**Kick-off: powered walking exoskeleton for the lower limbs**

Regional hospital groups are tendering for walking exoskeletons for people with weak or paralysed legs and sound arms. Patients will walk in therapy gyms and on paved hospital paths. They keep their own balance, so supply suitable hand supports.

**Wearers**
- Up to 100 kg and 1.55 to 1.85 m tall; hips 350 to 410 mm broad
- Thighs up to 580 mm round, calves up to 440 mm
- Own flat shoes; some wearers have calf strength, others none
- One therapist refits it for the next patient within 15 minutes, with simple hand tools

**Use**
- Level walking at 0.25 m/s in 0.4 m steps, for two hours per charge
- Sitting on a chair in it, with hips and knees at 90 degrees
- The machine passes an 800 mm clear doorway and weighs at most 30 kg, both without hand supports
- 10 to 30 °C and light rain
- The wards' 42 V, 3 A chargers stay, so it runs on 36 V lithium packs

**Safety**
- IEC 60601-1 and IEC 80601-2-78 apply
- After a power failure or emergency stop, the legs must not fold
- A helper must then be able to lower the wearer under control
- Surfaces that people touch stay below 48 °C

**Business**
- We plan 100 machines a year. This is a premium product: fit and safety come first, but tenders compare prices, so tooling must pay back at this volume.
- Hospital workshops do the repairs. They want few kinds of spare, exchanged without returning the machine.

We have the usual medical-device workshop: electronics assembly, sewing, machining, sheet metal, printing and welding. Regular suppliers do casting, moulding, extrusion, forging, heat treatment, coating, springs and cables.

---

**What one step asks of the joints**

1. **Hip torque.** In swing the hip bends to about 42°. A 100 kg wearer's leg weighs about 16 kg, and I allow 6.75 kg for the machine's leg. At the longest setting their common centre lies about 0.245 m ahead of the hip: 22.75 × 9.81 × 0.245 = 55 Nm.

2. **Knee torque.** As one leg takes the load, its knee is bent about 12° and lies 54 mm off the line from hip to ankle. Wearer and machine weigh about 1,240 N, so the knee needs 1,240 × 0.054 = 67 Nm for part of each step.

3. **Speed.** A 0.4 m step at 0.25 m/s takes 1.6 s. The knee bends from 10° to 66° and returns to 6°: 116°, or 73°/s on average. A smooth move peaks at about 1.5 times that, 109°/s.

**Which joints get a motor**

4. **Hips and knees are driven; ankles are sprung.** Another 2.25 kg drive at the ankle, 0.42 m ahead of the hip, would add 9 Nm. The hip would then need 64 Nm.

5. **One drum serves all four joints.** The frameless motor gives 0.56 Nm continuously at 3,120 rpm. A 160:1 strain wave gear at 70 % efficiency makes that 62 Nm and 117°/s. A 50:1 gear would give only 20 Nm. A planetary train of this ratio needs several stages; a screw actuator along the thigh would take the telescope's room. The gear's repeated peak of 123 Nm is the upper limit.

6. **The output must carry that peak.** One crossed roller bearing, 60 × 76 × 8, takes tilt as well as thrust, so no second bearing lengthens the drum. Nine M5 screws hold the flexspline: 9 × 10 kN × 0.15 × 15 mm = 202 Nm before slip. The drum is 112 mm long over its arm and cap.

7. **The joint's own angle is measured.** A brass rod carries it from the output hub through the hollow motor shaft to a magnet under the cap. The bonded magnet would tie the motor to a glued rod, so an M3 screw from the arm's side holds the rod's 6 mm foot in the hub. Without that screw, rod and magnet come off with the motor.

**Legs that hold when the power goes**

8. **A spring-applied brake sits on each motor shaft.** Its 1 Nm becomes 160 Nm through the ratio, above the 123 Nm peak. A brake at the output would have to be 160 times stronger.

9. **Release is by single joint or all four together.** A helper holds a key switch; a selector chooses one brake or all. The same line shorts the phases of each motor that is freed, so a single joint should sink at about 10°/s under 62 Nm.

10. **Hard stops are mechanical.** Two 5 mm pins run in arc slots in the output arm. They limit the hip to −20…104° and the knee to 0…106°.

**One machine for many bodies**

11. **Telescopes replace sets of fixed links.** By body proportions the wearers need 380 to 453 mm from hip to knee, and about 450 to 535 mm from knee to ankle axis. The tubes give 370–490 and 435–555 mm. Cam levers clamp them without tools.

12. **Round 7075 tubes, one of 24.9 mm sliding in one of 30 mm.** At the knee the inner tube sees 123,000 Nmm / 1,186 mm³ = 104 MPa. A screw point in a blind keyway stops rotation. The keyway lies on the neutral axis of walking loads.

13. **Hip width is adjusted at the back.** Bent arms slide in a beam and are clamped by plates. The room between the drums runs from 320 to 460 mm.

14. **Cuffs are open L-shaped shells.** A closed ring would set the girth. Here a fabric wrap closes on hook tape, and six screws draw a padded plate through it onto the shell, so the limb is held in both directions.

**A foot under the wearer's own shoe**

15. **An 8 mm footplate lies under the shoe, with the ankle beside it.** The wearer's weight passes from tread to plate to sole, not through the pin.

16. **A spring levels a limp foot.** About 333 N acts 12 mm from the pin, giving 4 Nm. Foot, shoe and plate, about 3 kg and 60 mm ahead, need 1.8 Nm.

17. **Two M8 set screws adapt the ankle.** Backed out, they allow 15° each way; run down, they lock it for a wearer without calf strength. Wearer and machine, spread evenly over the two front treads, then give 1,240 N × 0.121 m = 150 Nm. That is 5.6 kN on a screw 27 mm from the pin, and 150,000 / 1,186 = 126 MPa in the shank's inner tube.

**Weight and wiring on the back**

18. **Drivers and batteries sit in a back box.** Drivers in the drums would add heat and swinging mass. The price is four long cables, plugged at both ends and coded at the box.

19. **Two 36 V, 5 Ah packs hold 360 Wh.** Two hours allow a mean of 180 W.

20. **The stop button has two contacts.** One cuts the motor drive, the other the brakes' supply; neither relies on a processor.

21. **Two canes support the wearer.** A radio switch on one commands steps and halts. Their shortest length and his steadiness on them are to be tested.

**Making 100 a year**

- **Housings and arms:** milled from aluminium plate. Even 400 motor housings a year hardly repay a casting die. Pockets get rounded corners and open toward few set-ups.
- **Hubs, bearing rings and shafts:** turned, with related seats cut in one chucking where possible.
- **Tubes:** drawn 7075, sawn, then reamed or ground to slide, and hard anodised.
- **Plates and cuff shells:** laser-cut; the shells are then rolled.
- **Hip arms:** 6061 bar, bent in temper T4 and aged to T6.
- **Box and cable guides:** powder-printed PA12, which needs no mould.
- **Wraps, belts and pads:** cut flat, then sewn or glued.
- **Bought:** gears, motors, brakes, bearings, packs, connectors, display, fasteners and canes.

**Assembly and service**

1. Fit bearing, hub, seal, stop pins, rod and gear into each gear housing.
2. Build the motor separately: stator, sockets, rotor, end shield, wave generator and brake. Join it to the gear, then fit magnet, encoder board and cap.
3. Bond and bolt the outer tubes to the arms, and the thigh's inner tubes into the knee housings. Screw the arms to the hubs, then add cuffs, collars and clamps.
4. Build feet and ankles, slide in the inner tubes and fit the key screws.
5. Assemble beam, spines and hip arms; bolt on the legs.
6. Fit and wire the box, then the belts and wraps.

For service, a leg cable unplugs at both ends. All four motor units use the same main parts; the gear housing, the arm and one small socket differ between hip and knee.

**Check against the brief**

- **100 kg wearer:** hip met statically in swing, 55 of 62 Nm; acceleration and stance are to be tested. The knee's 67 Nm exceeds the rating but not the 123 Nm peak; its heating is to be tested.
- **Height and hip breadth:** met, by items 11 and 13.
- **Girth:** met by wrap length. The thigh wrap is about 770 mm long and the calf wrap 590; taking off lap, tail and room for the pad leaves about 650 and 490. The two lower thigh straps close fully to about 560 mm, where the thigh is thinner.
- **Own shoes, calf strength:** fit met by open straps and set screws; a locked ankle's life isn't shown. All weight on the foremost tread gives 1,240 × 156 / 1,186 = 163 MPa. Smooth 7075 endures about 160 MPa fully reversed, but hard anodising can halve that, so the shank's inner tube must pass a fatigue test or be made of steel. Shoes longer than 250 mm overhang the plate at the toe.
- **Refit in 15 minutes:** to be tested. Hip width and plate position need hex keys.
- **Speed and step:** not met with the present gait. Its poses set the ankles 0.61 m apart, not 0.4 m, so the hips must swing less. The knee needs 109 of 117°/s if it moves for the whole step time; 116° × 1.5 / 117°/s = 1.5 s leaves only 0.1 s on both feet, too little on canes. So the rear knee must start to bend while its toe still stands: the first half of the bend, to 38°, takes 56° × 1.5 / 117°/s / 2 = 0.4 s, which makes 0.5 s on both feet. The hip and ankle angles that keep this toe down have to be worked out; speed and toe clearance are then to be tested.
- **Two hours:** to be tested to the end, since full speed needs 32 V.
- **Sitting:** angles met, 104° and 106°. Getting down and up under load isn't shown: at 90° item 2's sum gives each knee 620 × 0.367 = 228 Nm, above the 123 Nm peak. The relief by canes and forward lean has to be worked out, then tested. The box stands about 145 mm behind the wearer's back, so he sits forward of a backrest. The thigh shells lie between thigh and seat; comfort is to be tested.
- **Doorway:** met, 684 mm over the caps at the widest setting and about 720 mm over the cables.
- **Mass:** the budget is 23.9 kg with canes. Adding up the links gives about 26.5 kg without them. Both are below 30 kg; to be weighed.
- **36 V and chargers:** met, 10 cells × 4.2 V = 42 V at 3 A; the chargers' plug has still to be matched.
- **No folding:** met in walking, 67 of 160 Nm at the brake; a power failure halfway down to a chair, where the sitting sum passes 160 Nm at 60° of bend, is to be worked out and tested. **Controlled lowering:** not met yet. One released joint cannot do it while the other leg stays stiff, so the selector's fifth way frees all four together, damped: their brakes draw 4 × 6 W / 36 V = 0.7 A, and it carries 1 A. Their sinking speed, and the load on the gears meanwhile, have to be worked out and tested. With a broken leg cable that joint cannot be released from the box, and a wearer unstrapped while standing could fall. So a hand-held release comes with each machine: four 9 V blocks in series, a push button and a drum plug whose phase contacts are joined. In the cable's place on the drum it frees that joint, damped, while the key switch frees the other three. Doing both for a standing wearer is to be tested.
- **48 °C:** to be tested. The control warns at 41 °C in a drum and ends the step at 48 °C. That is the limit itself: the halt must come earlier, and the drums' heat, 6 W from each brake alone, be worked out.
- **Ambient range, rain and standards:** to be tested. End shields, caps and the box's heat-spreader windows lack seals in the model; rain calls for them.
- **Spares:** met, but changing a motor in a hospital workshop is to be tested. Cables change on their plugs, and the motor units share their main parts. Their sockets change places between left and right, so the motor leads are cut 60 mm long and reach either place. A motor is stocked with its rod and magnet; a key reaches the rod's screw through a hole in the arm, and the joint's zero is then set anew at a stop. The knee's gear housing is bonded to its tube, so the two are stocked as one. **Price:** not costed.

Three weak spots remain. A run-away into the stops overloads the gear, so gear and pins must then be inspected. A cracked gear no longer links leg and brake, so a watch separate from the joint's driver must cut power and drop the brake short of the stops. Its sensor and its stopping distance have to be worked out. The gait brings the knee within 6° of its stop, 6 / 117 = 0.05 s at full speed, so the halt there is to be tested. Peak shank-cuff force puts about 97 Nm of twist on the thigh telescope, shared by clamp and screw point. At a friction of 0.15 the clamp holds 2π × 4 kN × 0.15 × 12.45 mm = 47 Nm; the rest presses the 4 mm point into the keyway with about 520 MPa, past yield. A stronger key or clamp is needed, then a twist test. Skin pressure is estimated at 37 kPa on the shin at rated torque and double at the peak, also to be tested.

The run-away watch, the new gait, the hand-held release and the thigh's stronger key or clamp are not in the model that follows. Watch, gait, lowering and this key or clamp hold up its release: no patient may walk in it before all four and the open safety tests are passed.

design.py (build123d, millimetres) builds the pieces and their assembly, and ends with product, the parts list, where each made piece names the folder of its shop programs. Its other words: bodies: what moves as one, the first standing still; joins: how the copies of a body hold; joints: a tree, each at 0 in the pose drawn; stops: copies that meet at the end of a range; couples: gears, screws, belts and cables; followers: pushed along until they touch; springs: their two ends; cables: drawn only; order: each copy with the way it comes from, and how far; show: about six seconds of the product at work; stands: false if it is held, hung or bolted down; beside: lies by the product; carries: the load of its use; yearly: how many are made in a year; spec: the ratings, loads, sizes and flows of such a product; drives: what moves each axis; tools: tool points with their payload; balances: it walks, flies, swims or balances. Part 1 of 4:

FILE: design.py
"""Lower-limb walking exoskeleton: four strain wave drives on telescopic legs, sprung ankles, a back box and two canes."""
from collections import defaultdict, namedtuple
from functools import cache
from math import copysign, cos, degrees, radians, sin, tan

from build123d import *


# ---- Skeleton and pose. LEFT is the wearer's left, +x; he walks toward -y.
LEFT, RIGHT = 1, -1
SIDES = {LEFT: "left", RIGHT: "right"}
HIP_X, KNEE_STEP = 190, 16  # middle to the thigh tube; the shank tube lies one step further in
THIGH, SHANK, ANKLE_HEIGHT = 410, 480, 32
THIGH_RANGE, SHANK_RANGE, WIDTH_TRAVEL = (370, 490), (435, 555), (-17, 53)  # for wearers of 1.5 to 1.9 m
HIP_RANGE, KNEE_RANGE, ANKLE_SWING = (-20, 104), (0, 106), 15
LEAN = 4
HIP_POSE, KNEE_POSE = {LEFT: 42, RIGHT: 10}, {LEFT: 26, RIGHT: 6}
CANE_LENGTH, CANE_JOINT, CANE_D, CANE_LOWER_D, CANE_TIP_D, GRIP_NECK_D = 1150, 500, 22, 19, 32, 28
CANE_POSE = {LEFT: ((835, -625), 135, 37), RIGHT: ((-880, -825), 49, 35)}  # tip on the floor, bearing, lean

# ---- Drive. z runs outward along the joint's axis from the lower link's tube, y up the upper link.
# Rated: the motor's 0.56 Nm at 3120 rpm through the gear at 70 %. The gear allows a mean of 75 Nm and 3500 rpm, and lasts its 7000 h at a mean of 47 Nm and 2000 rpm.
RATIO, RATED_NM, PEAK_NM, SPEED = 160, 62, 123, 117  # the peak is the gear's own
BARREL_D, CAP_D, CAP_WALL, CAP_EDGE = 92, 96, 2, 3
DRUM_W, DRUM_TOP, DRUM_R = 100, 54, 20
ARM_BACK, ARM_FACE, BARREL_Z, FLANGE_Z, MOTOR_Z, SHIELD_Z, CAP_Z, CAP_TOP = -13, -0.5, 8, 30, 36, 74, 80, 99
LEAD_IN, PILOT_PLAY, BOND_GAP, PRESS = 0.5, 0.04, 0.1, 0.03
PIN_PRESS = 0.02  # pin holes are reamed under size
NIP = 0.2  # both clamp rings bear on the roller bearing, even at its least width, before they meet their seats
ROLLER_BORE, ROLLER_D, ROLLER_Z, ROLLER_TOP = 60, 76, 6, 14  # crossed roller bearing RA6008
HUB_D, ROLLER_SHOULDER_D, SEAL_D, SEAL_W, INNER_RING_T = 65, 71, 73, 4, 5
SPLINE_D, SPLINE_Z, SPLINE_TOP, SPLINE_PCD = 85, 32, 39, 79  # strain wave set CSD-25-160-2A
CUP_D, CUP_Z, CUP_BOSS_D, CUP_BOSS_T, GEAR_PILOT, WAVE_PCD, WAVE_WEB = 62, 22, 40, 3, 24, 30, 3
CUP_BORE, CUP_PCD, CUP_SCREWS = 20, 30, 9  # M5 of class 12.9 at 10 kN each on degreased faces: 200 Nm before they slip
O_RING_BORE, O_RING_CORD, GROOVE_W, GROOVE_DEPTH = 88, 2, 2.8, 1.5
BALL_BORE, BALL_D, BALL_W, BALL_Z, BALL_SHOULDER_D, BALL_BOSS_D = 15, 24, 5, (45, 65), 21, 30  # sealed bearings 6802-2RS
BALL_SEAT_D, BALL_SLIDE_D, PRELOAD_H = BALL_D - 0.01, BALL_D + 0.02, 1  # the lower bearing is fixed (K7); the upper one slides (G6) under a wave spring
MOTOR_FLOOR, SHIELD_FLOOR, DISH_D = (43.5, 46.5), (67.5, 72), 76
STATOR_D, STATOR_BORE, STATOR_Z, ROTOR_D, ROTOR_BORE, ROTOR_Z = 90, 56, (52, 62), 55, 44, (51, 63)
SHAFT_Z, SHAFT_END_D, SHAFT_BORE, INPUT_TOP, INPUT_D = (32, 83.5), 12, 5.3, 43, 38
KEY_W, KEY_LENGTH, KEY_DEPTH, KEY_Z = 3, 6, 1.8, (37.5, 76)  # keys DIN 6885
BRAKE_TOP, BRAKE_FLANGE_T, BRAKE_PCD, BRAKE_HUB_Z, BRAKE_HUB_AF = 85.5, 3, 65, (72.5, 79.5), 17
ROD_D, ROD_Z, ROD_BUSH_D, ROD_BUSH_H, POLE_RING_BORE, MAGNET_TOP = 4, (6.5, 87.5), 5.5, 6, 10, 90  # the joint's magnet stands 4 clear of the steel shaft
ROD_FOOT_D, ROD_FOOT_TOP, ROD_SCREW_SEAT = 6, 24, 4  # a screw from the arm's side, sunk in the hub, holds the rod's foot: so rod and magnet come off with the motor
ENCODER_Z, ENCODER_D, ENCODER_PLUG, SOLE_PLUG, WINDING_PLUG, BRAKE_PLUG, BOARD_T = 93, 73, (0, 25), (15, 25), (-14, 25), (-24, 0), 1.6
POLE_SEAT_D = POLE_RING_BORE + 0.015  # ground to n5
CAP_PCD, CAP_SEAT, CAP_LOBE_D, CORNER_SCREW, THREE = 84, 1, 9, 39, (30, 150, 270)
PORT_X, PORT_Z, PORT_WALL, PORT_D, BAY, DRUM_PLUG_H = 16, 60, 5, 14, (64, 26), 26
PORT_FLANGE, PORT_FLANGE_T, PORT_PCD, PORT_NECK, PORT_TOP = 25, 3, 28, 12, 20  # square flanges as on M17 and M23 motor sockets; the contacts lie outside the drum
ARM_BOSS_D, ARM_RIM_T, CORE_D = 66, 7.5, 10
STOP_PCD, STOP_D, STOP_SLOT_W, STOP_SLOT_DEPTH, STOP_SEAT, ARM_PCD, DOWEL_D = 84, 5, 5.5, 4, 8, 50, 5
NECK_W, TONGUE_TOP, TONGUE_BOLT_X, KNEE_SOCKET_D, KNEE_SOCKET, KNEE_BOLT = 56, 22, 15, 32, (50, 84), 68

# ---- Legs. Places on a link are measured down from its upper axis.
OUTER_D, INNER_D, INNER_BORE, TUBE_PLAY = 30, 25, 17, 0.1  # bore and play
THIGH_SOCKET_D, THIGH_SOCKET_END, THIGH_BOLT, THIGH_TUBE = 37, 105, 72, (55, 260)
SHANK_SPIGOT_END, SHANK_BOLT, SHANK_TUBE = 165, 128, (115, 350)
THIGH_INNER_LENGTH, SHANK_INNER_LENGTH = 240, 227
COLLAR_D, COLLAR_LENGTH, TUBE_CLAMP_H, SLIT_W, SLIT_LENGTH = 38, 44, 12, 2, 25
COLLAR_LAND = 16  # the collar is bonded only here, so that the slit end of the tube can close
KEY_FROM_END, DOG_D, DOG_SLOT_W = TUBE_CLAMP_H + COLLAR_LENGTH / 2, 4, 4.2
DOG_SLOT_DEPTH, DOG_GAP, KEY_SCREW_LENGTH = 2.3, 0.15, 10  # the keyway is blind: the tube stays a closed section, against twist and under its clamp
CLAMP_WALL, EAR_W, EAR_REACH, PAD_W = 4, 18, 16, 28
SPOT_D, SPOT_DEPTH = 10, 1
CUFF_CLAMP_H, CUFF_REACH, SHELL_SCREWS = 30, 23, (-9, 9)
CUFF_KEY_W, CUFF_KEY_LENGTH, CUFF_KEY_DEPTH = 5, 56, 1.2  # a low key that covers the clamp's travel and leaves over half of the tube's wall
CUFF_STOP_AT, CUFF_STOP_H = 197, 10
# The wrap's radius beside the tube, and its depth from the tube to the shell; the middles of clamp, wrap and key; the plate's places on the shell.
Cuff = namedtuple("Cuff", "radius depth width clamp_at wrap_at key_at settings")
THIGH_CUFF, SHANK_CUFF = Cuff(61, 94, 104, 164, 182, 156, 3), Cuff(44, 68, 114, 150, 132, 163, 2)  # depths and places
FRONT_STRAP_W, FRONT_STRAP_T, FRONT_STRAPS = 55, 3, 2
SHELL_T, SHELL_W, WRAP_T, WRAP_FLAT, BINDING_T, BINDING_W = 6, 68, 5, 30, 1, 5
CUFF_PLATE_T, CUFF_PAD_T, CUFF_SEAM, CUFF_WING, CUFF_PITCH, CUFF_ROWS = 2, 10, 4, 65, 14, (-25, 0, 25)  # the plate's thin wings open to a thick limb, and the wrap draws them in on a thin one
HOOK_TAPE, SHORT_RUN, WRAP_TONGUE = 1, 6, 45  # the thigh wrap closes on a girth of up to 650, the shank wrap on 490

# ---- Ankle and foot, about the ankle's axis: x outward, y backward.
FORK_D, FORK_T, FORK_W, FORK_SHOULDER, ANKLE_SOCKET, ANKLE_BOLT = 32, 38, 46, 24, (41, 84), 76
ANKLE_PIN_D, ANKLE_PIN_LENGTH, BUSH_D, BUSH_LENGTH, BUSH_FLANGE_T, CAM_W, CAM_HALF, CAM_TOP, CAM_R = 10, 45, 12, 12, 1, 21, 15, 9, 3
FORK_GAP, FORK_ROOF = CAM_W + 2 * BUSH_FLANGE_T + 0.2, 16.5
CAM_LIFT = (CAM_HALF - CAM_R) * sin(radians(ANKLE_SWING)) - (CAM_TOP - CAM_R) * (1 - cos(radians(ANKLE_SWING)))
STOP_TOE, PIN_BOSS_D = (7, 19), 22  # from and to where the fork's toes land flat on the bracket
# A set screw in each of the fork's two lugs sets the swing that way for the wearer, from 15 degrees down to none; both down, they lock the ankle.
LUG_END, LUG_Z, CAM_ROOM, CAM_ROOM_R, LIMIT_D, LIMIT_LENGTH, LIMIT_Y, LIMIT_TIP = 35, (-2, 7), 39, 4.5, 8, 25, 27, -5
PLUNGER_D, PLUNGER_H, PLUNGER_BORE, SHOE_D, SHOE_T, LINER_D, LINER_H = 20, 26, 17.6, 30, 3.5, 22, 20  # the cam's rounded corners run on the plunger's shoe, in MoS2 grease
SPRING_D, SPRING_WIRE, SPRING_FITTED, SPRING_FREE, SPRING_COILS = 17.2, 3.4, 56, 62.4, 10  # 330 N, 12 from the pin: 4 Nm level a limp foot; 600 MPa and 7 over solid at full swing
SEAT_BORE, SEAT_T, SEAT_PILOT = 19, 3, (10, 4)  # the spring reaches up into the shank's inner tube
SPRING_Z, SPRING_ROOM_D = (CAM_TOP + SHOE_T, CAM_TOP + SHOE_T + SPRING_FITTED), PLUNGER_D + 0.6
SOLE_T, FOOTPLATE_T, TREAD_T, FILM_T, BRACKET_T, BRACKET_W, BRACKET_LENGTH, ROOT_R = 3, 8, 5, 0.4, 8, 38, 64, 6.5
PLATE_TOP, FOOT_INSET = SOLE_T + FOOTPLATE_T - ANKLE_HEIGHT, 76
SOLE_CORNERS = [(52, -178, 30), (61, -118, 150), (50, 85, 38)]  # x, y and radius of one half
TAB_CORNERS = [(59, -85, 40), (FOOT_INSET + 20, -36, 12), (FOOT_INSET + 20, 34, 8), (53, 42, 8)]  # the plate flares out to the ankle
PLATE_WINDOWS = [(0, -156, 70, 22), (-24, -86, 18, 18), (-27, 13, 20, 52)]  # x, y, width and length; they lie under the treads
TREAD_W, HEEL_TREAD, FRONT_TREAD_LENGTH, FRONT_TREAD_Y = 82, (-18, 44), 28, (-86, -156)
WEBBING_T, WEBBING_NIP, STRAP_FOLD, STRAP_BAR, BAR_SCREWS = 2, 0.4, 24, (56, 20, 3), (-17, 17)  # each strap is screwed down under a bar, between the treads
Strap = namedtuple("Strap", "y width half height")
INSTEP, TOE, STRAP_TAIL = Strap(-45, 50, 50, 118), Strap(-120, 38, 56, 69), 20
HEEL_Y, HEEL_TOP, HEEL_W, HEEL_STAY_W, HEEL_BAR_Y = 72, 72, 38, 50, 59

# ---- Pelvis, about the middle of the hips' axis: y backward, z up.
BEAM_Z, BEAM_LENGTH, BEAM_H, BEAM_Y, BEAM_FLOOR = 94, 296, 64, 165, 12
HIP_ARM_H, HIP_ARM_T, HIP_ARM_R, HIP_ARM_END, BOLT_ROW, TONGUE_DOWEL = 56, 12, 45, 22, 14, 21
JAW_H, JAW_FROM, WIDTH_BOLTS, WIDTH_ROW, WIDTH_STOP, WIDTH_PLATE_T, WIDTH_NIP = 80, 86, (106, 138), 33, 29, 6, 1  # a plate clamps each arm in the beam's channel; within its bar's tolerance the arm stands 0.5 to 1.5 proud of it
ARM_REAR, BEAM_T = BEAM_Y + BEAM_FLOOR + HIP_ARM_T, BEAM_FLOOR + HIP_ARM_T - WIDTH_NIP
SPINE_X, SPINE_W, SPINE_Z, PLATE_SCREWS_Z, SPINE_CORES_Z = 45, 14, (62, 350), (70, 173, 280), (190, 208, 226, 244, 262, 298, 316)
TORSO_HALF, TORSO_FRONT, TORSO_BACK, TORSO_FRONT_R, TORSO_BACK_R = 163, -160, 137, 115, 100
BELT_W, BELT_T, BELT_Z, BELT_LAP, BELT_TAIL, LOOP_Y, LAP_LOOP_X, LOOP_WIRE, LOOP_PINCH = 80, 3, (125, 222), 45, 55, -35, -15, 3, 0.6
BACK_PLATE_T, BACK_PLATE_Z, BACK_WING, BACK_PAD_T, BACK_PAD_Z = 2, (62, 295), 45, 8, (58, 305)  # the plate ends behind the flanks, where pad and belts follow the waist
BELLY_PAD_W, BELLY_PAD_T, BELLY_PAD_Z, CUSHION_Z, CUSHION_WING = 104, 5, 116, 110, 30

# ---- Back box, about the middle of its front face: z backward, y up, x to the right as seen from behind.
BOX_W, BOX_H, BOX_DEPTH, BOX_Z, BOX_R, BOX_EDGE, BOX_WALL, BOX_SEAM = 360, 236, 106, 253, 18, 14, 2.5, 68
PANEL_W, PANEL_STEP, WINDOW, WINDOW_Y, SCOOP, SCOOP_Y, LAMP_AT = 136, 3, (100, 66), 33, (92, 30, 5), -88, (56, -92)
PANEL_BLEND, LABEL_FIELD, LABEL_Y, LABEL_DEPTH = 6, (112, 66, 5), -43, 0.8
SPREADER, SPREADER_T, BOX_SCREWS_Y, STANDOFF_H = (240, 196), 3, (-90, 82), 8
BOARD_Z = BOX_WALL + STANDOFF_H
BATTERY, BATTERY_X, CRADLE_T, CRADLE_H, BATTERY_PAD_T = (42, 190, 70), 148, 2, 30, 4
HIP_SOCKET, KNEE_CABLE_SOCKET, SOCKET_FLAT = (50, 42), (17, 52), 7.3  # x and z; in two rows, with room for fingers between the plugs
SOCKETS = [(way * x, -BOX_H / 2, z) for way in (-1, 1) for x, z in (KNEE_CABLE_SOCKET, HIP_SOCKET)[::way]]
PANEL_PARTS_Z, BUTTON_X, CHARGER_X, LID_SCREW_X, LID_SCREW_Z = 50, 80, 116, 100, 60
RELEASE_X, SELECTOR_X = -80, -116
GASKET_T, GASKET_GAP, NICHE, NICHE_WALL, DRAIN_AT = 1.5, 1, (64, 6, 13), 2, (155, 8)
RESISTOR_AT, RESISTOR_SCREWS, RESISTOR_FOOT = (8, 52), [(-10.7, -20), (10.7, 20)], 2.5
# size, middles on the spreader, and where each plug sits on the board
Board = namedtuple("Board", "size at plugs")
DRIVER = Board((56, 96), [(x, -42) for x in (-88.5, -29.5, 29.5, 88.5)], {"power": (9, 42), "bus": (-13, 43), "safety": (-2.5, 43), "motor": (10, -42), "sensor": (-9.5, -43)})
POWER = Board((108, 84), [(-62, 52)], {"battery a": (-47, 18), "battery b": (-47, -6), "motors": (14, -35), "bus": (49, -11), "safety": (49, -25), "stop": (37, 35), "button": (22, 35),
                                        "charger": (-26, 35), "release": (-10, 35), "selector": (4, 37), "resistor": (37, -35)})
CONTROLLER = Board((84, 64), [(66, 52)], {"bus": (-34, -8), "display": (0, 25), "lamp": (24, -25), "drivers": (-10, -25)})
BOARD_HOLE_INSET, MOTOR_PLUG_PITCH, LAMP_LEGS, VENT, VENT_AT = 4, 15, 2.5, (9, 3), (88, 104)

# ---- Holes. at: their mouths; up: the way out of them; step: a counterbore (d, depth); sink: a countersink's diameter.
PITCH = {3: 0.5, 4: 0.7, 5: 0.8, 6: 1, 8: 1.25}
CLEAR = {3: 3.4, 4: 4.5, 5: 5.5, 6: 6.6}
DRILL_POINT = 140
UP, DOWN, PLUS_X, MINUS_X, PLUS_Y, MINUS_Y = (0, 0, 1), (0, 0, -1), (1, 0, 0), (-1, 0, 0), (0, 1, 0), (0, -1, 0)
Holes = namedtuple("Holes", "kind d at depth up blind step sink", defaults=(UP, False, None, 0))


def polar(r, angle):
    return r * cos(radians(angle)), r * sin(radians(angle))


def circle_of(pcd, angles, z):
    """Points on a bolt circle: a number of them, or at the given angles."""
    angles = [360 * k / angles for k in range(angles)] if isinstance(angles, int) else angles
    return [(*polar(pcd / 2, a), z) for a in angles]


def grid_of(x, y, z, about=(0, 0)):
    return [(about[0] + i * x, about[1] + j * y, z) for i in (-1, 1) for j in (-1, 1)]


def board_holes(board, about=(0, 0), z=0):
    return grid_of(*(v / 2 - BOARD_HOLE_INSET for v in board.size), z, about)


def sunk(m):
    """Countersink of an ISO 10642 head."""
    return 2.24 * m


def stop_angles(joint_range, hand):
    """A joint's two stop pins stand at the middle of its range."""
    return [hand * sum(joint_range) / 2 + half for half in (0, 180)]


def cross_bolt(y, d):
    """An M5 cross hole along z through a round of diameter d, spot-faced on both sides."""
    return [Holes("drill", CLEAR[5], [(0, y, way * d / 2)], d / 2, (0, 0, way), step=(SPOT_D, SPOT_DEPTH)) for way in (1, -1)]


def housing_holes(joint_range):
    return [Holes("bore", SPLINE_D, [(0, 0, MOTOR_Z)], MOTOR_Z - SPLINE_Z, blind=True),
            Holes("bore", ROLLER_D, [(0, 0, BARREL_Z)], ROLLER_TOP - BARREL_Z, DOWN, True),
            Holes("tap", 3, circle_of(SPLINE_PCD, 12, SPLINE_Z), 6.5, blind=True),
            Holes("tap", 3, circle_of(STOP_PCD, range(30, 360, 60), BARREL_Z), 9, DOWN, True),
            Holes("ream", STOP_D - PIN_PRESS, circle_of(STOP_PCD, stop_angles(joint_range, 1) + stop_angles(joint_range, -1), BARREL_Z), STOP_SEAT, DOWN, True),
            Holes("drill", CLEAR[4], grid_of(CORNER_SCREW, CORNER_SCREW, MOTOR_Z), MOTOR_Z - FLANGE_Z)]


def clamp_holes(height):
    """Across the slit of a clamp, clear in the outer ear and tapped in the inner one; and its bore."""
    y, ear = OUTER_D / 2 + EAR_REACH / 2 + 2, (EAR_W - SLIT_W) / 2
    return [Holes("drill", CLEAR[5], [(EAR_W / 2, y, 0)], ear, PLUS_X), Holes("tap", 5, [(-SLIT_W / 2, y, 0)], ear, PLUS_X), Holes("bore", OUTER_D, [(0, 0, height / 2)], height)]


def outer_tube_holes(span, bolt):
    return [*cross_bolt(-bolt, OUTER_D), Holes("drill", 6.1, [(0, KEY_FROM_END - span[1], -OUTER_D / 2)], 4, DOWN)]


def keeper_holes(span):
    """The tip of the tube clamp's keeper screw stands in one of these, on the left leg or the right."""
    return [Holes("drill", 4.2, [(way * OUTER_D / 2, TUBE_CLAMP_H / 2 - span[1], 0)], 3, (way, 0, 0)) for way in (1, -1)]


HIP_HOUSING_HOLES = [*housing_holes(HIP_RANGE), Holes("tap", 6, grid_of(TONGUE_BOLT_X, BOLT_ROW, TONGUE_TOP, (0, BEAM_Z)), TONGUE_TOP - BARREL_Z),
                     Holes("ream", DOWEL_D - PIN_PRESS, [(x, BEAM_Z, TONGUE_TOP) for x in (-TONGUE_DOWEL, TONGUE_DOWEL)], 8, blind=True)]
KNEE_HOUSING_HOLES = [*housing_holes(KNEE_RANGE), Holes("bore", INNER_D, [(0, KNEE_SOCKET[1], KNEE_STEP)], KNEE_SOCKET[1] - KNEE_SOCKET[0], PLUS_Y, True),
                      *(h._replace(at=[(0, KNEE_BOLT, KNEE_STEP + h.at[0][2])]) for h in cross_bolt(KNEE_BOLT, KNEE_SOCKET_D))]
BEARING_RING_HOLES = [Holes("drill", CLEAR[3], circle_of(STOP_PCD, range(30, 360, 60), 0), BARREL_Z, DOWN, sink=sunk(3)),
                      Holes("drill", STOP_D + 0.1, circle_of(STOP_PCD, [a for r in (HIP_RANGE, KNEE_RANGE) for hand in (1, -1) for a in stop_angles(r, hand)], 0), BARREL_Z, DOWN)]
INNER_RING_SCREWS = circle_of(ARM_PCD + 2, range(15, 360, 30), ROLLER_TOP - NIP)
INNER_RING_HOLES = [Holes("drill", CLEAR[3], [(x, y, ROLLER_TOP + INNER_RING_T) for x, y, _ in INNER_RING_SCREWS], INNER_RING_T)]
OUTPUT_HUB_HOLES = [Holes("tap", 5, circle_of(ARM_PCD, 6, ARM_FACE), 10.3, DOWN, True), Holes("ream", DOWEL_D - PIN_PRESS, circle_of(ARM_PCD, (90, 270), ARM_FACE), 8, DOWN, True),
                    Holes("tap", 3, INNER_RING_SCREWS, 8, blind=True), Holes("tap", 5, circle_of(CUP_PCD, CUP_SCREWS, CUP_Z), 10.5, blind=True),
                    Holes("bore", ROD_FOOT_D + 0.03, [(0, 0, CUP_Z + CUP_BOSS_T - 0.5)], CUP_Z + CUP_BOSS_T - 0.5 - ROD_Z[0], blind=True),
                    Holes("drill", CLEAR[3], [(0, 0, ARM_FACE - 3)], ROD_Z[0] - ARM_FACE + 3, DOWN, step=(6.5, ROD_SCREW_SEAT))]
ENCODER_ROD_HOLES = [Holes("tap", 3, [(0, 0, ROD_Z[0])], 8, DOWN, True)]
INPUT_HUB_HOLES = [Holes("tap", 3, circle_of(WAVE_PCD, range(45, 360, 90), INPUT_TOP), INPUT_TOP - SPLINE_TOP)]
ROTOR_SHAFT_HOLES = [Holes("drill", 9, circle_of(30, 8, ROTOR_Z[0]), BALL_Z[1] - 1 - ROTOR_Z[0], DOWN)]  # they lighten the rotor
PORT_SCREWS = [(x + dx, DRUM_TOP, PORT_Z + dz) for x in (-PORT_X, PORT_X) for dx, dz, _ in circle_of(PORT_PCD, range(45, 360, 90), 0)]
HOUSING_CORES = [(way * x, y, SHIELD_Z) for way in (-1, 1) for x, y in ((43, 29), (43, -29), (29, -43))]  # they lighten the corners
MOTOR_HOUSING_HOLES = [Holes("bore", STATOR_D, [(0, 0, SHIELD_Z)], SHIELD_Z - STATOR_Z[0], blind=True), Holes("bore", BALL_SEAT_D, [(0, 0, BALL_Z[0] + BALL_W)], BALL_W, blind=True),
                       Holes("bore", SPLINE_D, [(0, 0, MOTOR_Z)], MOTOR_FLOOR[0] - MOTOR_Z, DOWN, True),
                       Holes("tap", 4, grid_of(CORNER_SCREW, CORNER_SCREW, SHIELD_Z), 11.5, blind=True), Holes("tap", 4, grid_of(CORNER_SCREW, CORNER_SCREW, MOTOR_Z), 11.5, DOWN, True),
                       Holes("drill", CORE_D, HOUSING_CORES, 33, blind=True), Holes("drill", PORT_D, [(x, DRUM_TOP, PORT_Z) for x in (-PORT_X, PORT_X)], PORT_WALL, PLUS_Y), Holes("tap", 3, PORT_SCREWS, PORT_WALL, PLUS_Y)]
END_SHIELD_HOLES = [Holes("bore", BALL_SLIDE_D, [(0, 0, BALL_Z[1])], BALL_W + PRELOAD_H, DOWN, True), Holes("tap", 3, circle_of(CAP_PCD, THREE, CAP_Z - CAP_SEAT), 6, blind=True),
                    Holes("tap", 3, circle_of(BRAKE_PCD, THREE, SHIELD_FLOOR[1]), SHIELD_FLOOR[1] - SHIELD_FLOOR[0]),
                    Holes("drill", CLEAR[4], grid_of(CORNER_SCREW, CORNER_SCREW, CAP_Z), CAP_Z - SHIELD_Z, sink=sunk(4))]
MOTOR_CAP_HOLES = [Holes("drill", CLEAR[3], circle_of(CAP_PCD, THREE, CAP_TOP), CAP_TOP - CAP_Z + CAP_SEAT, sink=sunk(3))]
ARM_HOLES = [Holes("bore", GEAR_PILOT, [(0, 0, ARM_FACE)], 10, blind=True), Holes("ream", DOWEL_D + PILOT_PLAY, circle_of(ARM_PCD, (90, 270), ARM_FACE), 8.5, blind=True),
             Holes("drill", CLEAR[5], circle_of(ARM_PCD, 6, ARM_BACK), ARM_FACE - ARM_BACK, DOWN, step=(SPOT_D, 5.5)),
             Holes("drill", 7, [(0, 0, ARM_BACK)], 3, DOWN)]  # a key reaches the encoder rod's screw through the last one
THIGH_ARM_HOLES = [*ARM_HOLES, *cross_bolt(-THIGH_BOLT, THIGH_SOCKET_D), Holes("bore", OUTER_D + BOND_GAP, [(0, -THIGH_SOCKET_END, 0)], THIGH_SOCKET_END - THIGH_TUBE[0], MINUS_Y, True)]
SHANK_ARM_HOLES = [*ARM_HOLES, Holes("drill", CLEAR[5], [(0, -SHANK_BOLT, -ARM_BACK)], -2 * ARM_BACK),
                   Holes("drill", 17, [(0, -SHANK_SPIGOT_END, 0)], 28, MINUS_Y, True)]  # the spigot is hollow below its bolt
COLLAR_HOLES = [Holes("tap", 6, [(-COLLAR_D / 2, 0, 0)], (COLLAR_D - OUTER_D) / 2 + 0.4, MINUS_X)]
TUBE_CLAMP_HOLES = [*clamp_holes(TUBE_CLAMP_H), Holes("tap", 4, [(0, -OUTER_D / 2 - CLAMP_WALL, 0)], CLAMP_WALL + 0.2, MINUS_Y, step=(8, 0.5))]
CUFF_STOP_HOLES = [Holes("tap", 4, [(0, COLLAR_D / 2, 0)], (COLLAR_D - OUTER_D) / 2 + 0.2, PLUS_Y)]
CUFF_CLAMP_HOLES = [*clamp_holes(CUFF_CLAMP_H), Holes("tap", 4, [(-CUFF_REACH, 0, z) for z in SHELL_SCREWS], CUFF_REACH - OUTER_D / 2 + 0.2, MINUS_X)]
ANKLE_BODY_HOLES = [Holes("ream", BUSH_D, [(FORK_W / 2, 0, 0)], FORK_W, PLUS_X), Holes("bore", LINER_D, [(0, 0, FORK_ROOF)], LINER_H, DOWN, True),
                    Holes("bore", INNER_D, [(0, 0, ANKLE_SOCKET[1])], ANKLE_SOCKET[1] - ANKLE_SOCKET[0], blind=True),
                    Holes("tap", LIMIT_D, [(0, y, LUG_Z[0]) for y in (-LIMIT_Y, LIMIT_Y)], 22, DOWN),
                    *(Holes("drill", CLEAR[5], [(way * FORK_D / 2, 0, ANKLE_BOLT)], FORK_D / 2, (way, 0, 0), step=(SPOT_D, SPOT_DEPTH)) for way in (1, -1))]
PLUNGER_HOLES = [Holes("bore", PLUNGER_BORE, [(0, 0, PLUNGER_H)], PLUNGER_H - SHOE_T, blind=True)]
BRACKET_SCREWS = grid_of(13, 25, PLATE_TOP)
FOOT_BRACKET_HOLES = [Holes("ream", ANKLE_PIN_D - PIN_PRESS, [(CAM_W / 2, 0, 0)], CAM_W, PLUS_X), Holes("tap", 5, BRACKET_SCREWS, BRACKET_T, DOWN)]
BARS_Y = (TOE.y, INSTEP.y, HEEL_BAR_Y)
STRAP_BAR_HOLES = [Holes("drill", CLEAR[3], [(x, 0, STRAP_BAR[2]) for x in BAR_SCREWS], STRAP_BAR[2], sink=sunk(3))]
SPINE_BOLTS = [(0, BEAM_Y, BEAM_Z + z) for z in (-BOLT_ROW, BOLT_ROW)]
SPINE_HOLES = [Holes("tap", 6, SPINE_BOLTS, 15, PLUS_Y, True), Holes("tap", 5, [(0, BEAM_Y, BOX_Z + y) for y in BOX_SCREWS_Y], 12, PLUS_Y, True),
               Holes("tap", 5, [(0, TORSO_BACK, z) for z in PLATE_SCREWS_Z], 11, MINUS_Y, True),
               Holes("drill", 12, [(SPINE_W / 2, (TORSO_BACK + BELT_T + BEAM_Y) / 2, z) for z in SPINE_CORES_Z], SPINE_W, PLUS_X)]
BEAM_HOLES = [Holes("drill", CLEAR[6], grid_of(SPINE_X, BOLT_ROW, BEAM_FLOOR), BEAM_FLOOR, step=(sunk(6) + 0.06, 0.3), sink=sunk(6)),
              Holes("tap", 5, [p for x in WIDTH_BOLTS for p in grid_of(x, WIDTH_ROW, BEAM_T)], 14, blind=True)]
WIDTH_PLATE_HOLES = [Holes("drill", CLEAR[5], [(x, y, WIDTH_PLATE_T) for x in WIDTH_BOLTS for y in (-WIDTH_ROW, WIDTH_ROW)], WIDTH_PLATE_T)]
SPREADER_HOLES = [Holes("tap", 3, [(RESISTOR_AT[0] + x, RESISTOR_AT[1] + y, SPREADER_T) for x, y in RESISTOR_SCREWS], SPREADER_T)]
HIP_ARM_HOLES = [Holes("drill", CLEAR[6], [(HIP_X + TONGUE_TOP + HIP_ARM_T, y, z) for y, z, _ in grid_of(TONGUE_BOLT_X, BOLT_ROW, 0)], HIP_ARM_T, PLUS_X),
                 Holes("ream", DOWEL_D + PILOT_PLAY, [(HIP_X + TONGUE_TOP + HIP_ARM_T, y, 0) for y in (-TONGUE_DOWEL, TONGUE_DOWEL)], HIP_ARM_T, PLUS_X, sink=DOWEL_D + 1),
                 Holes("tap", 4, [(WIDTH_STOP, ARM_REAR, 0)], HIP_ARM_T, PLUS_Y)]


def footplate_holes(side):
    return [Holes("drill", CLEAR[5], [(side * x, y, z - FOOTPLATE_T) for x, y, z in BRACKET_SCREWS], FOOTPLATE_T, DOWN, sink=sunk(5)),
            Holes("tap", 3, [(x - side * FOOT_INSET, y, PLATE_TOP) for y in BARS_Y for x in BAR_SCREWS], FOOTPLATE_T)]


def pilot_of(h):
    """Diameter and full depth of the drilled hole under a tapped, reamed or plain one."""
    if h.kind == "tap":
        return h.d - PITCH[h.d], h.depth + 2 * PITCH[h.d]
    return (round(h.d - 0.2, 1), h.depth + 0.8) if h.kind == "ream" else (h.d, h.depth)


def threads(holes):
    return [{"male": False, "d": h.d, "pitch": PITCH[h.d], "from": p, "to": Vector(p) - Vector(h.up) * h.depth} for h in holes if h.kind == "tap" for p in h.at]


# ---- Sketches and features that many pieces share
def half_section(points):
    with BuildSketch(Plane.XZ) as section:
        with BuildLine():
            Polyline(*points, close=True)
        make_face()
    return section.sketch


def stepped(outside, inside=(), edge=LEAD_IN):
    """The (r, z) outline of a turned piece from its steps (d, from, to), with every outer corner chamfered."""
    corners = [(d / 2, z) for d, *ends in outside for z in ends]
    corners += [(d / 2, z) for d, *ends in inside for z in ends][::-1] or [(0, outside[-1][2]), (0, outside[0][1])]
    points = []
    for k, corner in enumerate(corners):
        here = Vector(corner)
        back, ahead = Vector(corners[k - 1]) - here, Vector(corners[(k + 1) % len(corners)]) - here
        size = min(edge, 0.3 * back.length, 0.3 * ahead.length)
        chamfered = size and here.X and ahead.cross(back).Z > 0
        points += [tuple(here + way.normalized() * size)[:2] for way in (back, ahead)] if chamfered else [corner]
    return points


def turned(outline, holes=()):
    with BuildPart() as piece:
        revolve(half_section(outline), Axis.Z)
        cut_holes(holes)
    return piece.part


def cut_holes(holes):
    for h in holes:
        r, (step_d, top) = h.d / 2, h.step or (0, 0)
        mouth = h.sink / 2 or r + {"bore": LEAD_IN, "ream": 0.3}.get(h.kind, 0)
        points = [(0, 0), *([(step_d / 2, 0), (step_d / 2, -top)] if h.step else []), (mouth, -top), *([(r, r - mouth - top)] if mouth > r else []), (r, -h.depth)]
        if h.blind and h.kind != "bore":
            d, depth = pilot_of(h)
            points += [(d / 2, -h.depth), (d / 2, -depth)] * (h.kind != "drill") + [(0, -depth - d / 2 / tan(radians(DRILL_POINT / 2)))]
        else:
            points += [(0, -h.depth)]
        tool = Solid.revolve(half_section(points).face(), 360, Axis.Z)
        with Locations(*[Plane(p, z_dir=h.up) for p in h.at]):
            add(tool, mode=Mode.SUBTRACT)


def disc(d, z0, z1, mode=Mode.ADD):
    with Locations((0, 0, (z0 + z1) / 2)):
        Cylinder(d / 2, z1 - z0, mode=mode)


def rod_along_y(d, y0, y1, z=0, mode=Mode.ADD):
    with Locations((0, (y0 + y1) / 2, z)):
        Cylinder(d / 2, abs(y1 - y0), rotation=(90, 0, 90), mode=mode)


def block(x, y, z, mode=Mode.ADD):
    with Locations(tuple(sum(span) / 2 for span in (x, y, z))):
        Box(*(abs(b - a) for a, b in (x, y, z)), mode=mode)


def both(width, about=0):
    return about - width / 2, about + width / 2


def rounded_outline(corners, plane):
    """A polygon of (x, y, radius) corners."""
    with BuildSketch(plane) as outline:
        Polygon(*[c[:2] for c in corners], align=None)
        for x, y, r in corners:
            fillet(outline.vertices().sort_by_distance((x, y, 0))[0], r)
    return outline.sketch


# A strip on edge that bends to the left: its inner face starts at a point on a heading; legs are lengths and (radius, angle) in turn.
Band = namedtuple("Band", "start heading legs t width corner", defaults=(0,))


def band_stations(band):
    """The frame (x along the strip, y to its inside) at the start and after each leg."""
    frames = [Pos(*band.start) * Rot(0, 0, band.heading)]
    for leg in band.legs:
        frames.append(frames[-1] * (Pos(0, leg[0]) * Rot(0, 0, leg[1]) * Pos(0, -leg[0]) if isinstance(leg, tuple) else Pos(leg, 0)))
    return frames


def led_in(band, legs):
    """The band with further legs before its start."""
    start = band_stations(band)[0] * band_stations(Band((0, 0), 0, legs, band.t, band.width))[-1].inverse()
    return band._replace(start=tuple(start.position)[:2], heading=band.heading - turn_of(legs), legs=[*legs, *band.legs])


def turn_of(legs):
    return sum(leg[1] for leg in legs if isinstance(leg, tuple))


def layer_on(band, first, out, t):
    """A second layer along the band from one of its legs on; its inner face lies so much further out."""
    legs = [(leg[0] + out, leg[1]) if isinstance(leg, tuple) else leg for leg in band.legs[first:]]
    start = band_stations(band)[:-1][first] * Pos(0, -out)
    return band._replace(start=tuple(start.position)[:2], heading=band.heading + turn_of(band.legs[:first]), legs=legs, t=t)


def make_hook_tape(band, first=-3):
    """Sewn inside the outer end of a band, it grips the loop face of the layer beneath."""
    tape = layer_on(band, first, -HOOK_TAPE, HOOK_TAPE)
    return banded(tape._replace(legs=tape.legs[:-1], width=band.width - 4, corner=0))


def band_section(band):
    frames = band_stations(band)
    with BuildSketch() as section:
        with BuildLine():
            for depth in (0, -band.t):
                for leg, a, b in zip(band.legs, frames, frames[1:]):
                    ends = [(f * Pos(0, depth)).position for f in (a, b)]
                    TangentArc(*ends, tangent=a.x_axis.direction) if isinstance(leg, tuple) else Line(*ends)
            for f in (frames[0], frames[-1]):
                Line(f.position, (f * Pos(0, -band.t)).position)
        make_face()
    return section.sketch


def banded(band, holes=(), border=0, open_start=False):
    """The strip with rounded ends; with a border, only a tape of that width round its edge."""
    frames = band_stations(band)
    with BuildPart() as strip:
        extrude(band_section(band), band.width / 2, both=True)
        if band.corner:
            tips = [(f * Pos(0, -band.t / 2, z)).position for f in (frames[0], frames[-1])[open_start:] for z in both(band.width)]
            fillet([min(strip.edges(), key=lambda e: (e.center() - p).length) for p in tips], band.corner)
        if border:
            first = -1 if open_start else border
            legs = [band.legs[0] - first, *[(leg[0] - 0.2, leg[1]) if isinstance(leg, tuple) else leg for leg in band.legs[1:-1]], band.legs[-1] - border]
            window = band._replace(start=tuple((frames[0] * Pos(first, 0.2)).position), legs=legs, t=band.t + 0.4)
            extrude(band_section(window), band.width / 2 - border, both=True, mode=Mode.SUBTRACT)
        cut_holes(holes)
    return strip.part


# ---- Drive: made pieces
def drum_outline(z):
    with BuildSketch(Plane.XY.offset(z)) as outline:
        with Locations((0, (DRUM_TOP - DRUM_W / 2) / 2)):
            RectangleRounded(DRUM_W, DRUM_TOP + DRUM_W / 2, DRUM_R)
    return outline.sketch


def gear_housing(neck_w):
    with BuildPart() as housing:
        with BuildSketch(Plane.XY.offset(BARREL_Z)) as barrel:
            Circle(BARREL_D / 2)
            Rectangle(neck_w, DRUM_TOP, align=(Align.CENTER, Align.MIN))
            fillet(barrel.vertices().filter_by_position(Axis.Y, 1, DRUM_TOP - 1), 7)
        extrude(amount=FLANGE_Z - BARREL_Z)
        extrude(drum_outline(FLANGE_Z), MOTOR_Z - FLANGE_Z)
        disc(ROLLER_SHOULDER_D, BARREL_Z, MOTOR_Z, Mode.SUBTRACT)
        with BuildSketch(Plane.XY.offset(MOTOR_Z)):
            Circle(O_RING_BORE / 2 + GROOVE_W)
            Circle(O_RING_BORE / 2, mode=Mode.SUBTRACT)
        extrude(amount=-GROOVE_DEPTH, mode=Mode.SUBTRACT)
    return housing.part


def make_hip_housing():
    with BuildPart() as housing:
        add(gear_housing(NECK_W))
        with BuildSketch(Plane.XY.offset(BARREL_Z)) as tongue:
            with Locations((0, DRUM_TOP)):
                Rectangle(NECK_W, BEAM_Z + HIP_ARM_H / 2 - DRUM_TOP, align=(Align.CENTER, Align.MIN))
            fillet(tongue.vertices().group_by(Axis.Y)[-1], 8)
        extrude(amount=TONGUE_TOP - BARREL_Z)
        cut_holes(HIP_HOUSING_HOLES)
    return housing.part


def make_knee_housing():
    with BuildPart() as housing:
        add(gear_housing(KNEE_SOCKET_D + 2))
        block(both(KNEE_SOCKET_D + 2), (BARREL_D / 2 + 1.5, DRUM_TOP), (-1, BARREL_Z))
        rod_along_y(KNEE_SOCKET_D, DRUM_TOP, KNEE_SOCKET[1], KNEE_STEP)
        chamfer(housing.edges().group_by(Axis.Y)[-1], 1)
        cut_holes(KNEE_HOUSING_HOLES)
    return housing.part


BEARING_RING = stepped([(BARREL_D, 0, BARREL_Z - NIP)], [(SEAL_D, 0, SEAL_W), (ROLLER_SHOULDER_D, SEAL_W, ROLLER_Z), (ROLLER_D + PILOT_PLAY, ROLLER_Z, BARREL_Z - NIP)], 0.3)
OUTPUT_HUB = stepped([(GEAR_PILOT - PILOT_PLAY, ARM_FACE - 3, ARM_FACE), (HUB_D, ARM_FACE, ROLLER_Z), (ROLLER_BORE, ROLLER_Z, ROLLER_TOP - NIP),
                      (CUP_BOSS_D, ROLLER_TOP - NIP, CUP_Z), (CUP_BORE - PILOT_PLAY, CUP_Z, CUP_Z + CUP_BOSS_T - 0.5)])
INPUT_HUB = stepped([(GEAR_PILOT - PILOT_PLAY, SHAFT_Z[0], SPLINE_TOP), (INPUT_D, SPLINE_TOP, INPUT_TOP)], [(SHAFT_END_D, SHAFT_Z[0], INPUT_TOP)], 0.3)
SHAFT_STEPS = [(SHAFT_END_D + PRESS, SHAFT_Z[0], INPUT_TOP), (BALL_BORE, INPUT_TOP, BALL_Z[0] + BALL_W), (BALL_BORE + 2.5, BALL_Z[0] + BALL_W, ROTOR_Z[0]),
               (ROTOR_BORE - BOND_GAP, *ROTOR_Z), (ROTOR_BORE + 3, ROTOR_Z[1], BALL_Z[1] - 1), (BALL_BORE + 2.5, BALL_Z[1] - 1, BALL_Z[1]),
               (BALL_BORE, BALL_Z[1], BRAKE_HUB_Z[0]), (SHAFT_END_D - PILOT_PLAY, *BRAKE_HUB_Z), (POLE_SEAT_D, BRAKE_HUB_Z[1], SHAFT_Z[1])]
SHAFT_BORES = [(SHAFT_BORE, SHAFT_Z[0], SHAFT_Z[1] - ROD_BUSH_H), (ROD_BUSH_D, SHAFT_Z[1] - ROD_BUSH_H, SHAFT_Z[1])]
KEYWAY_TOP, CUFF_KEYWAY_TOP = (d / 2 - depth + KEY_W + 0.2 for d, depth in ((SHAFT_END_D, KEY_DEPTH), (OUTER_D, CUFF_KEY_DEPTH)))


def make_bearing_ring():
    return turned(BEARING_RING, BEARING_RING_HOLES)


def make_output_hub():
    return turned(OUTPUT_HUB, OUTPUT_HUB_HOLES)


def make_inner_clamp_ring():
    with BuildPart() as ring:
        with BuildSketch(Plane.XY.offset(ROLLER_TOP)):
            Circle(HUB_D / 2)
            Circle(CUP_BOSS_D / 2 + 0.3, mode=Mode.SUBTRACT)
        extrude(amount=INNER_RING_T)
        cut_holes(INNER_RING_HOLES)
    return ring.part


def make_input_hub():
    with BuildPart() as hub:
        revolve(half_section(INPUT_HUB), Axis.Z)
        block((0, KEYWAY_TOP), both(KEY_W), (SHAFT_Z[0], INPUT_TOP), Mode.SUBTRACT)
        cut_holes(INPUT_HUB_HOLES)
    return hub.part


def make_rotor_shaft():
    with BuildPart() as shaft:
        revolve(half_section(stepped(SHAFT_STEPS, SHAFT_BORES, 0.3)), Axis.Z)
        with BuildSketch(Plane.YZ.offset(SHAFT_END_D / 2 - KEY_DEPTH)):
            with Locations(*[(0, z) for z in KEY_Z]):
                SlotOverall(KEY_LENGTH, KEY_W, rotation=90)
        extrude(amount=KEY_W, mode=Mode.SUBTRACT)
        cut_holes(ROTOR_SHAFT_HOLES)
    return shaft.part


def make_encoder_rod():
    return turned(stepped([(ROD_FOOT_D, ROD_Z[0], ROD_FOOT_TOP), (ROD_D, ROD_FOOT_TOP, ROD_Z[1])]), ENCODER_ROD_HOLES)


def make_motor_housing():
    with BuildPart() as housing:
        extrude(drum_outline(MOTOR_Z), SHIELD_Z - MOTOR_Z)
        with BuildSketch(Plane.XY.offset(MOTOR_FLOOR[1])):
            Circle(STATOR_D / 2 - 1.5)
            with Locations((0, DRUM_TOP - PORT_WALL)):  # the wiring bay under the ports
                RectangleRounded(*BAY, 5, align=(Align.CENTER, Align.MAX))
            Circle(BALL_BOSS_D / 2, mode=Mode.SUBTRACT)
        extrude(amount=SHIELD_Z - MOTOR_FLOOR[1], mode=Mode.SUBTRACT)
        with BuildSketch(Plane.XY.offset(BALL_Z[0] + BALL_W)):
            Circle(BALL_BOSS_D)
        extrude(amount=SHIELD_Z, mode=Mode.SUBTRACT)
        disc(BALL_SHOULDER_D, MOTOR_Z, SHIELD_Z, Mode.SUBTRACT)
        cut_holes(MOTOR_HOUSING_HOLES)
    return housing.part


def make_end_shield():
    with BuildPart() as shield:
        revolve(half_section(stepped([(BALL_BOSS_D, BALL_Z[1], SHIELD_FLOOR[0]), (STATOR_D - PILOT_PLAY, SHIELD_FLOOR[0], SHIELD_Z + 1)])), Axis.Z)
        block(both(DRUM_W), (34, DRUM_TOP), (BALL_Z[1], SHIELD_Z), Mode.SUBTRACT)  # a flat on the pilot lets the leads by
        extrude(drum_outline(SHIELD_Z), CAP_Z - SHIELD_Z)
        chamfer(shield.edges().group_by(Axis.Z)[-1], 1)
        disc(CAP_D + 0.1, CAP_Z - CAP_SEAT, CAP_Z, Mode.SUBTRACT)
        disc(DISH_D, SHIELD_FLOOR[1], CAP_Z, Mode.SUBTRACT)
        disc(BALL_SHOULDER_D, BALL_Z[1], CAP_Z, Mode.SUBTRACT)
        with BuildSketch(Plane.XY.offset(SHIELD_FLOOR[0])):
            with Locations((0, 37.5)):
                SlotOverall(28, 10)
        extrude(amount=CAP_Z, mode=Mode.SUBTRACT)
        cut_holes(END_SHIELD_HOLES)
    return shield.part


def make_motor_cap():
    with BuildPart() as cap:
        disc(CAP_D, CAP_Z - CAP_SEAT, CAP_TOP)
        chamfer(cap.edges().group_by(Axis.Z)[0], 0.3)
        fillet(cap.edges().group_by(Axis.Z)[-1], CAP_WALL)
        with BuildSketch(Plane.XY.offset(CAP_Z - CAP_SEAT)):  # three lobes stay for the screws
            Circle((CAP_PCD - CAP_LOBE_D) / 2)
            for lobe in THREE:
                SlotArc(Edge.make_three_point_arc(*(polar(CAP_D / 2 - CAP_EDGE - 7, lobe + a) for a in (17, 60, 103))), 14)
        extrude(amount=CAP_TOP - CAP_WALL - CAP_Z + CAP_SEAT, mode=Mode.SUBTRACT)
        cut_holes(MOTOR_CAP_HOLES)
    return cap.part


def output_arm(joint_range, neck_end, neck_w):
    """The disc on the hub, which tapers into a neck, with the two arc slots for the stop pins in its thinner rim."""
    half = (joint_range[1] - joint_range[0]) / 2 - degrees((STOP_SLOT_W - STOP_D) / STOP_PCD)
    with BuildPart() as arm:
        extrude(arm_outline(neck_end, neck_w, ARM_BOSS_D), ARM_FACE - ARM_RIM_T - ARM_BACK)
        extrude(arm_outline(neck_end, neck_w, z=ARM_FACE - ARM_RIM_T), ARM_RIM_T)
        with BuildSketch(Plane.XY.offset(ARM_FACE)):
            for middle in (0, 180):
                SlotArc(Edge.make_three_point_arc(*(polar(STOP_PCD / 2, middle + a) for a in (-half, 0, half))), STOP_SLOT_W)
        extrude(amount=-STOP_SLOT_DEPTH, dir=UP, mode=Mode.SUBTRACT)
    return arm.part


def arm_outline(neck_end, neck_w, d=BARREL_D, z=ARM_BACK):
    with BuildSketch(Plane.XY.offset(z)) as outline:
        Circle(d / 2)
        Polygon((-NECK_W / 2, 0), (-neck_w / 2, -neck_end), (neck_w / 2, -neck_end), (NECK_W / 2, 0), align=None)
        fillet(outline.vertices().filter_by_position(Axis.Y, -BARREL_D / 2, -1), 16)
    return outline.sketch


def make_thigh_arm():
    neck_end = THIGH_TUBE[0] + 3
    with BuildPart() as arm:
        add(output_arm(HIP_RANGE, neck_end, THIGH_SOCKET_D + 1))
        block(both(THIGH_SOCKET_D + 1), (-neck_end, -BARREL_D / 2 - 2), both(THIGH_SOCKET_D + 1))
        rod_along_y(THIGH_SOCKET_D, -THIGH_SOCKET_END, -neck_end)
        chamfer(arm.edges().group_by(Axis.Y)[0], 1.5)
        cut_holes(THIGH_ARM_HOLES)
    return arm.part


def make_shank_arm():
    with BuildPart() as arm:
        extrude(arm_outline(SHANK_TUBE[0], OUTER_D), -2 * ARM_BACK)
        block(both(DRUM_W), (-BARREL_D / 2 - 2, BARREL_D), both(-2 * ARM_BACK), Mode.SUBTRACT)
        add(output_arm(KNEE_RANGE, SHANK_TUBE[0], OUTER_D))
        rod_along_y(INNER_D - BOND_GAP, -SHANK_SPIGOT_END, -SHANK_TUBE[0])
        chamfer(arm.edges().group_by(Axis.Y)[0], 1)
        with BuildSketch(Plane.XY.offset(ARM_BACK)):  # lightening pocket toward the leg
            with Locations((0, -81)):
                SlotOverall(50, 20, rotation=90)
        extrude(amount=20, mode=Mode.SUBTRACT)
        cut_holes(SHANK_ARM_HOLES)
    return arm.part


# ---- Drive: bought pieces
def ring(bore, d, z0, z1, edge=0.3):
    return turned(stepped([(d, z0, z1)], [(bore, z0, z1)] if bore else (), edge))

def ball_track(play):
    """Where a ball bearing's rings part."""
    low, high = both(2 - 2 * play, BALL_W / 2)
    return [(17.9 + 2 * play, 0, low), (16.9 + 2 * play, low, high), (17.9 + 2 * play, high, BALL_W)]


def make_circular_spline():
    return turned(stepped([(SPLINE_D, SPLINE_Z, SPLINE_TOP)], [(CUP_D + 1.2, SPLINE_Z, SPLINE_TOP)], 0.3), [Holes("drill", CLEAR[3], circle_of(SPLINE_PCD, 12, SPLINE_TOP), SPLINE_TOP - SPLINE_Z)])


def make_flexspline():
    boss, web = CUP_Z + CUP_BOSS_T, CUP_Z + CUP_BOSS_T - 0.6
    return turned(stepped([(CUP_BOSS_D, CUP_Z, web), (CUP_D, web, SPLINE_Z), (CUP_D + 1, SPLINE_Z, SPLINE_TOP)], [(CUP_BORE, CUP_Z, boss), (CUP_D - 1, boss, SPLINE_TOP)], 0.3),
                  [Holes("drill", CLEAR[5], circle_of(CUP_PCD, CUP_SCREWS, boss), CUP_BOSS_T)])


def make_wave_generator():
    web = SPLINE_TOP - WAVE_WEB
    return turned(stepped([(CUP_D - 1.2, SPLINE_Z + 0.7, SPLINE_TOP)], [(CUP_BOSS_D, SPLINE_Z + 0.7, web), (GEAR_PILOT, web, SPLINE_TOP)], 0.3),
                  [Holes("drill", CLEAR[3], circle_of(WAVE_PCD, range(45, 360, 90), SPLINE_TOP), WAVE_WEB)])


def make_stator():
    low, high = STATOR_Z
    return turned(stepped([(STATOR_D - 7, low - 4, low), (STATOR_D - BOND_GAP, low, high), (STATOR_D - 7, high, high + 4)],
                          [(STATOR_BORE + 3, low - 4, low), (STATOR_BORE, low, high), (STATOR_BORE + 3, high, high + 4)], 0.3))


def make_brake():
    foot = SHIELD_FLOOR[1]
    return turned(stepped([(72, foot, foot + BRAKE_FLANGE_T), (56, foot + BRAKE_FLANGE_T, BRAKE_TOP)], [(21, foot, foot + 3), (49, foot + 3, foot + 5.2), (21, foot + 5.2, BRAKE_TOP)], 0.3),
                  [Holes("drill", CLEAR[3], circle_of(BRAKE_PCD, THREE, foot + BRAKE_FLANGE_T), BRAKE_FLANGE_T)])


def make_brake_disc():
    """Floats along the hub's hexagon, so that the armature presses it on the counter plate."""
    with BuildPart() as rotor:
        with BuildSketch(Plane.XY.offset(SHIELD_FLOOR[1] + 3.1)):
            Circle(24)
            RegularPolygon(BRAKE_HUB_AF / 2 + 0.03, 6, major_radius=False, mode=Mode.SUBTRACT)
        extrude(amount=2)
    return rotor.part


def make_brake_hub():
    with BuildPart() as hub:
        add(hexagon_part(BRAKE_HUB_AF, *BRAKE_HUB_Z, bore=(SHAFT_END_D, *BRAKE_HUB_Z)))
        block((0, KEYWAY_TOP), both(KEY_W), BRAKE_HUB_Z, Mode.SUBTRACT)
    return hub.part


def make_pole_ring():
    """Its hub keeps the brake's hub on the shaft, and comes off with a puller."""
    return turned(stepped([(16, BRAKE_HUB_Z[1], MAGNET_TOP - 3), (26, MAGNET_TOP - 3, MAGNET_TOP)], [(POLE_RING_BORE, BRAKE_HUB_Z[1], MAGNET_TOP)], 0.3))


def make_joint_magnet():
    mouth, r = ROD_Z[1] - 3, (ROD_D + PILOT_PLAY) / 2
    return turned([(r + 0.3, mouth), (4, mouth), (4, MAGNET_TOP), (0, MAGNET_TOP), (0, ROD_Z[1]), (r, ROD_Z[1]), (r, mouth + 0.3)])


def flanged_bush(bore, d, length, flange_d, flange_t):
    return turned(stepped([(d, flange_t - length, 0), (flange_d, 0, flange_t)], [(bore, flange_t - length, flange_t)], 0.3))


def make_lip_seal():
    return turned([(SEAL_D / 2, 0), (SEAL_D / 2, SEAL_W - 0.3), (SEAL_D / 2 - 0.3, SEAL_W), (SEAL_D / 2 - 1.2, SEAL_W), (SEAL_D / 2 - 1.2, 1.2),
                   (HUB_D / 2 + 1.6, 1.2), (HUB_D / 2 + 1, 3.4), (HUB_D / 2, 3.4), (HUB_D / 2, 2.6), (HUB_D / 2 + 0.7, 0)])


def make_o_ring():
    with BuildPart() as seal:
        Torus((O_RING_BORE + O_RING_CORD) / 2, O_RING_CORD / 2)
    return seal.part


def make_key(length=KEY_LENGTH, width=KEY_W):
    with BuildPart() as key:
        with BuildSketch(Plane.YZ):
            SlotOverall(length, width, rotation=90)
        extrude(amount=KEY_W)
    return key.part


def hexagon_part(across, z0, z1, rounds=(), bore=None):
    """A hexagon with round steps (d, from, to) and a bore: nuts, standoffs, glands and sockets."""
    with BuildPart() as piece:
        with BuildSketch(Plane.XY.offset(z0)):
            RegularPolygon(across / 2, 6, major_radius=False)
        extrude(amount=z1 - z0)
        for step in rounds:
            disc(*step)
        if bore:
            disc(*bore, Mode.SUBTRACT)
    return piece.part


def port_flange(*rounds):
    """A square flange on its gasket, with round steps (d, from, to): the sockets and the blank on a drum."""
    with BuildPart() as piece:
        add(slab(PORT_FLANGE, PORT_FLANGE, PORT_FLANGE_T, 2.5))
        for step in rounds:
            disc(*step)
        cut_holes([Holes("drill", 3.2, circle_of(PORT_PCD, range(45, 360, 90), PORT_FLANGE_T), PORT_FLANGE_T)])
    return piece.part


def make_limit_screw():
    with BuildPart() as screw:
        disc(LIMIT_D, -LIMIT_LENGTH, 0)
        chamfer(screw.edges().group_by(Axis.Z)[0], 0.6)
        with BuildSketch():
            RegularPolygon(LIMIT_D / 4, 6, major_radius=False)
        extrude(amount=-5, mode=Mode.SUBTRACT)
    return screw.part


def make_screw(standard, m, length):
    r, tip = m / 2, 0.6 * PITCH[m]
    cap, button = {3: 5.5, 4: 7, 5: 8.5, 6: 10}[m] / 2, {3: 5.7, 4: 7.6, 5: 9.5, 6: 10.5}[m] / 2
    head = {"ISO4762": [(r, 0), (cap, 0), (cap, 0.9 * m), (cap - 0.1 * m, m)],
            "ISO7380": [(r, 0), (button, 0), (button, 0.08 * m), (0.88 * button, 0.25 * m), (0.68 * button, 0.43 * m), (0.44 * button, 0.55 * m)],
            "ISO10642": [(r, r - sunk(m) / 2), (sunk(m) / 2, 0)]}[standard]
    top, key = head[-1][1], ({3: 2.5, 4: 3, 5: 4, 6: 5} if standard == "ISO4762" else {3: 2, 4: 2.5, 5: 3, 6: 4})[m]
    with BuildPart() as screw:
        revolve(half_section([(0, -length), (r - tip, -length), (r, tip - length), *head, (0, top)]), Axis.Z)
        with BuildSketch(Plane.XY.offset(top)):
            RegularPolygon(key / 2, 6, major_radius=False)
        extrude(amount=-0.4 * m, mode=Mode.SUBTRACT)
    return screw.part


# ---- Telescopes and cuffs
def outer_tube(span, bolt, cuff):
    with BuildPart() as tube:
        rod_along_y(OUTER_D, -span[1], -span[0])
        rod_along_y(INNER_D, -span[1], -span[0], mode=Mode.SUBTRACT)
        with BuildSketch():
            with Locations((0, -span[1])):
                SlotOverall(2 * SLIT_LENGTH, SLIT_W + 1, rotation=90)
        extrude(amount=OUTER_D, both=True, mode=Mode.SUBTRACT)
        with BuildSketch(Plane.XY.offset(OUTER_D / 2 - CUFF_KEY_DEPTH)):  # the keyseat lies on the neutral axis
            with Locations((0, -cuff.key_at)):
                SlotOverall(CUFF_KEY_LENGTH, CUFF_KEY_W, rotation=90)
        extrude(amount=KEY_W, mode=Mode.SUBTRACT)
        cut_holes(outer_tube_holes(span, bolt) + keeper_holes(span))
    return tube.part
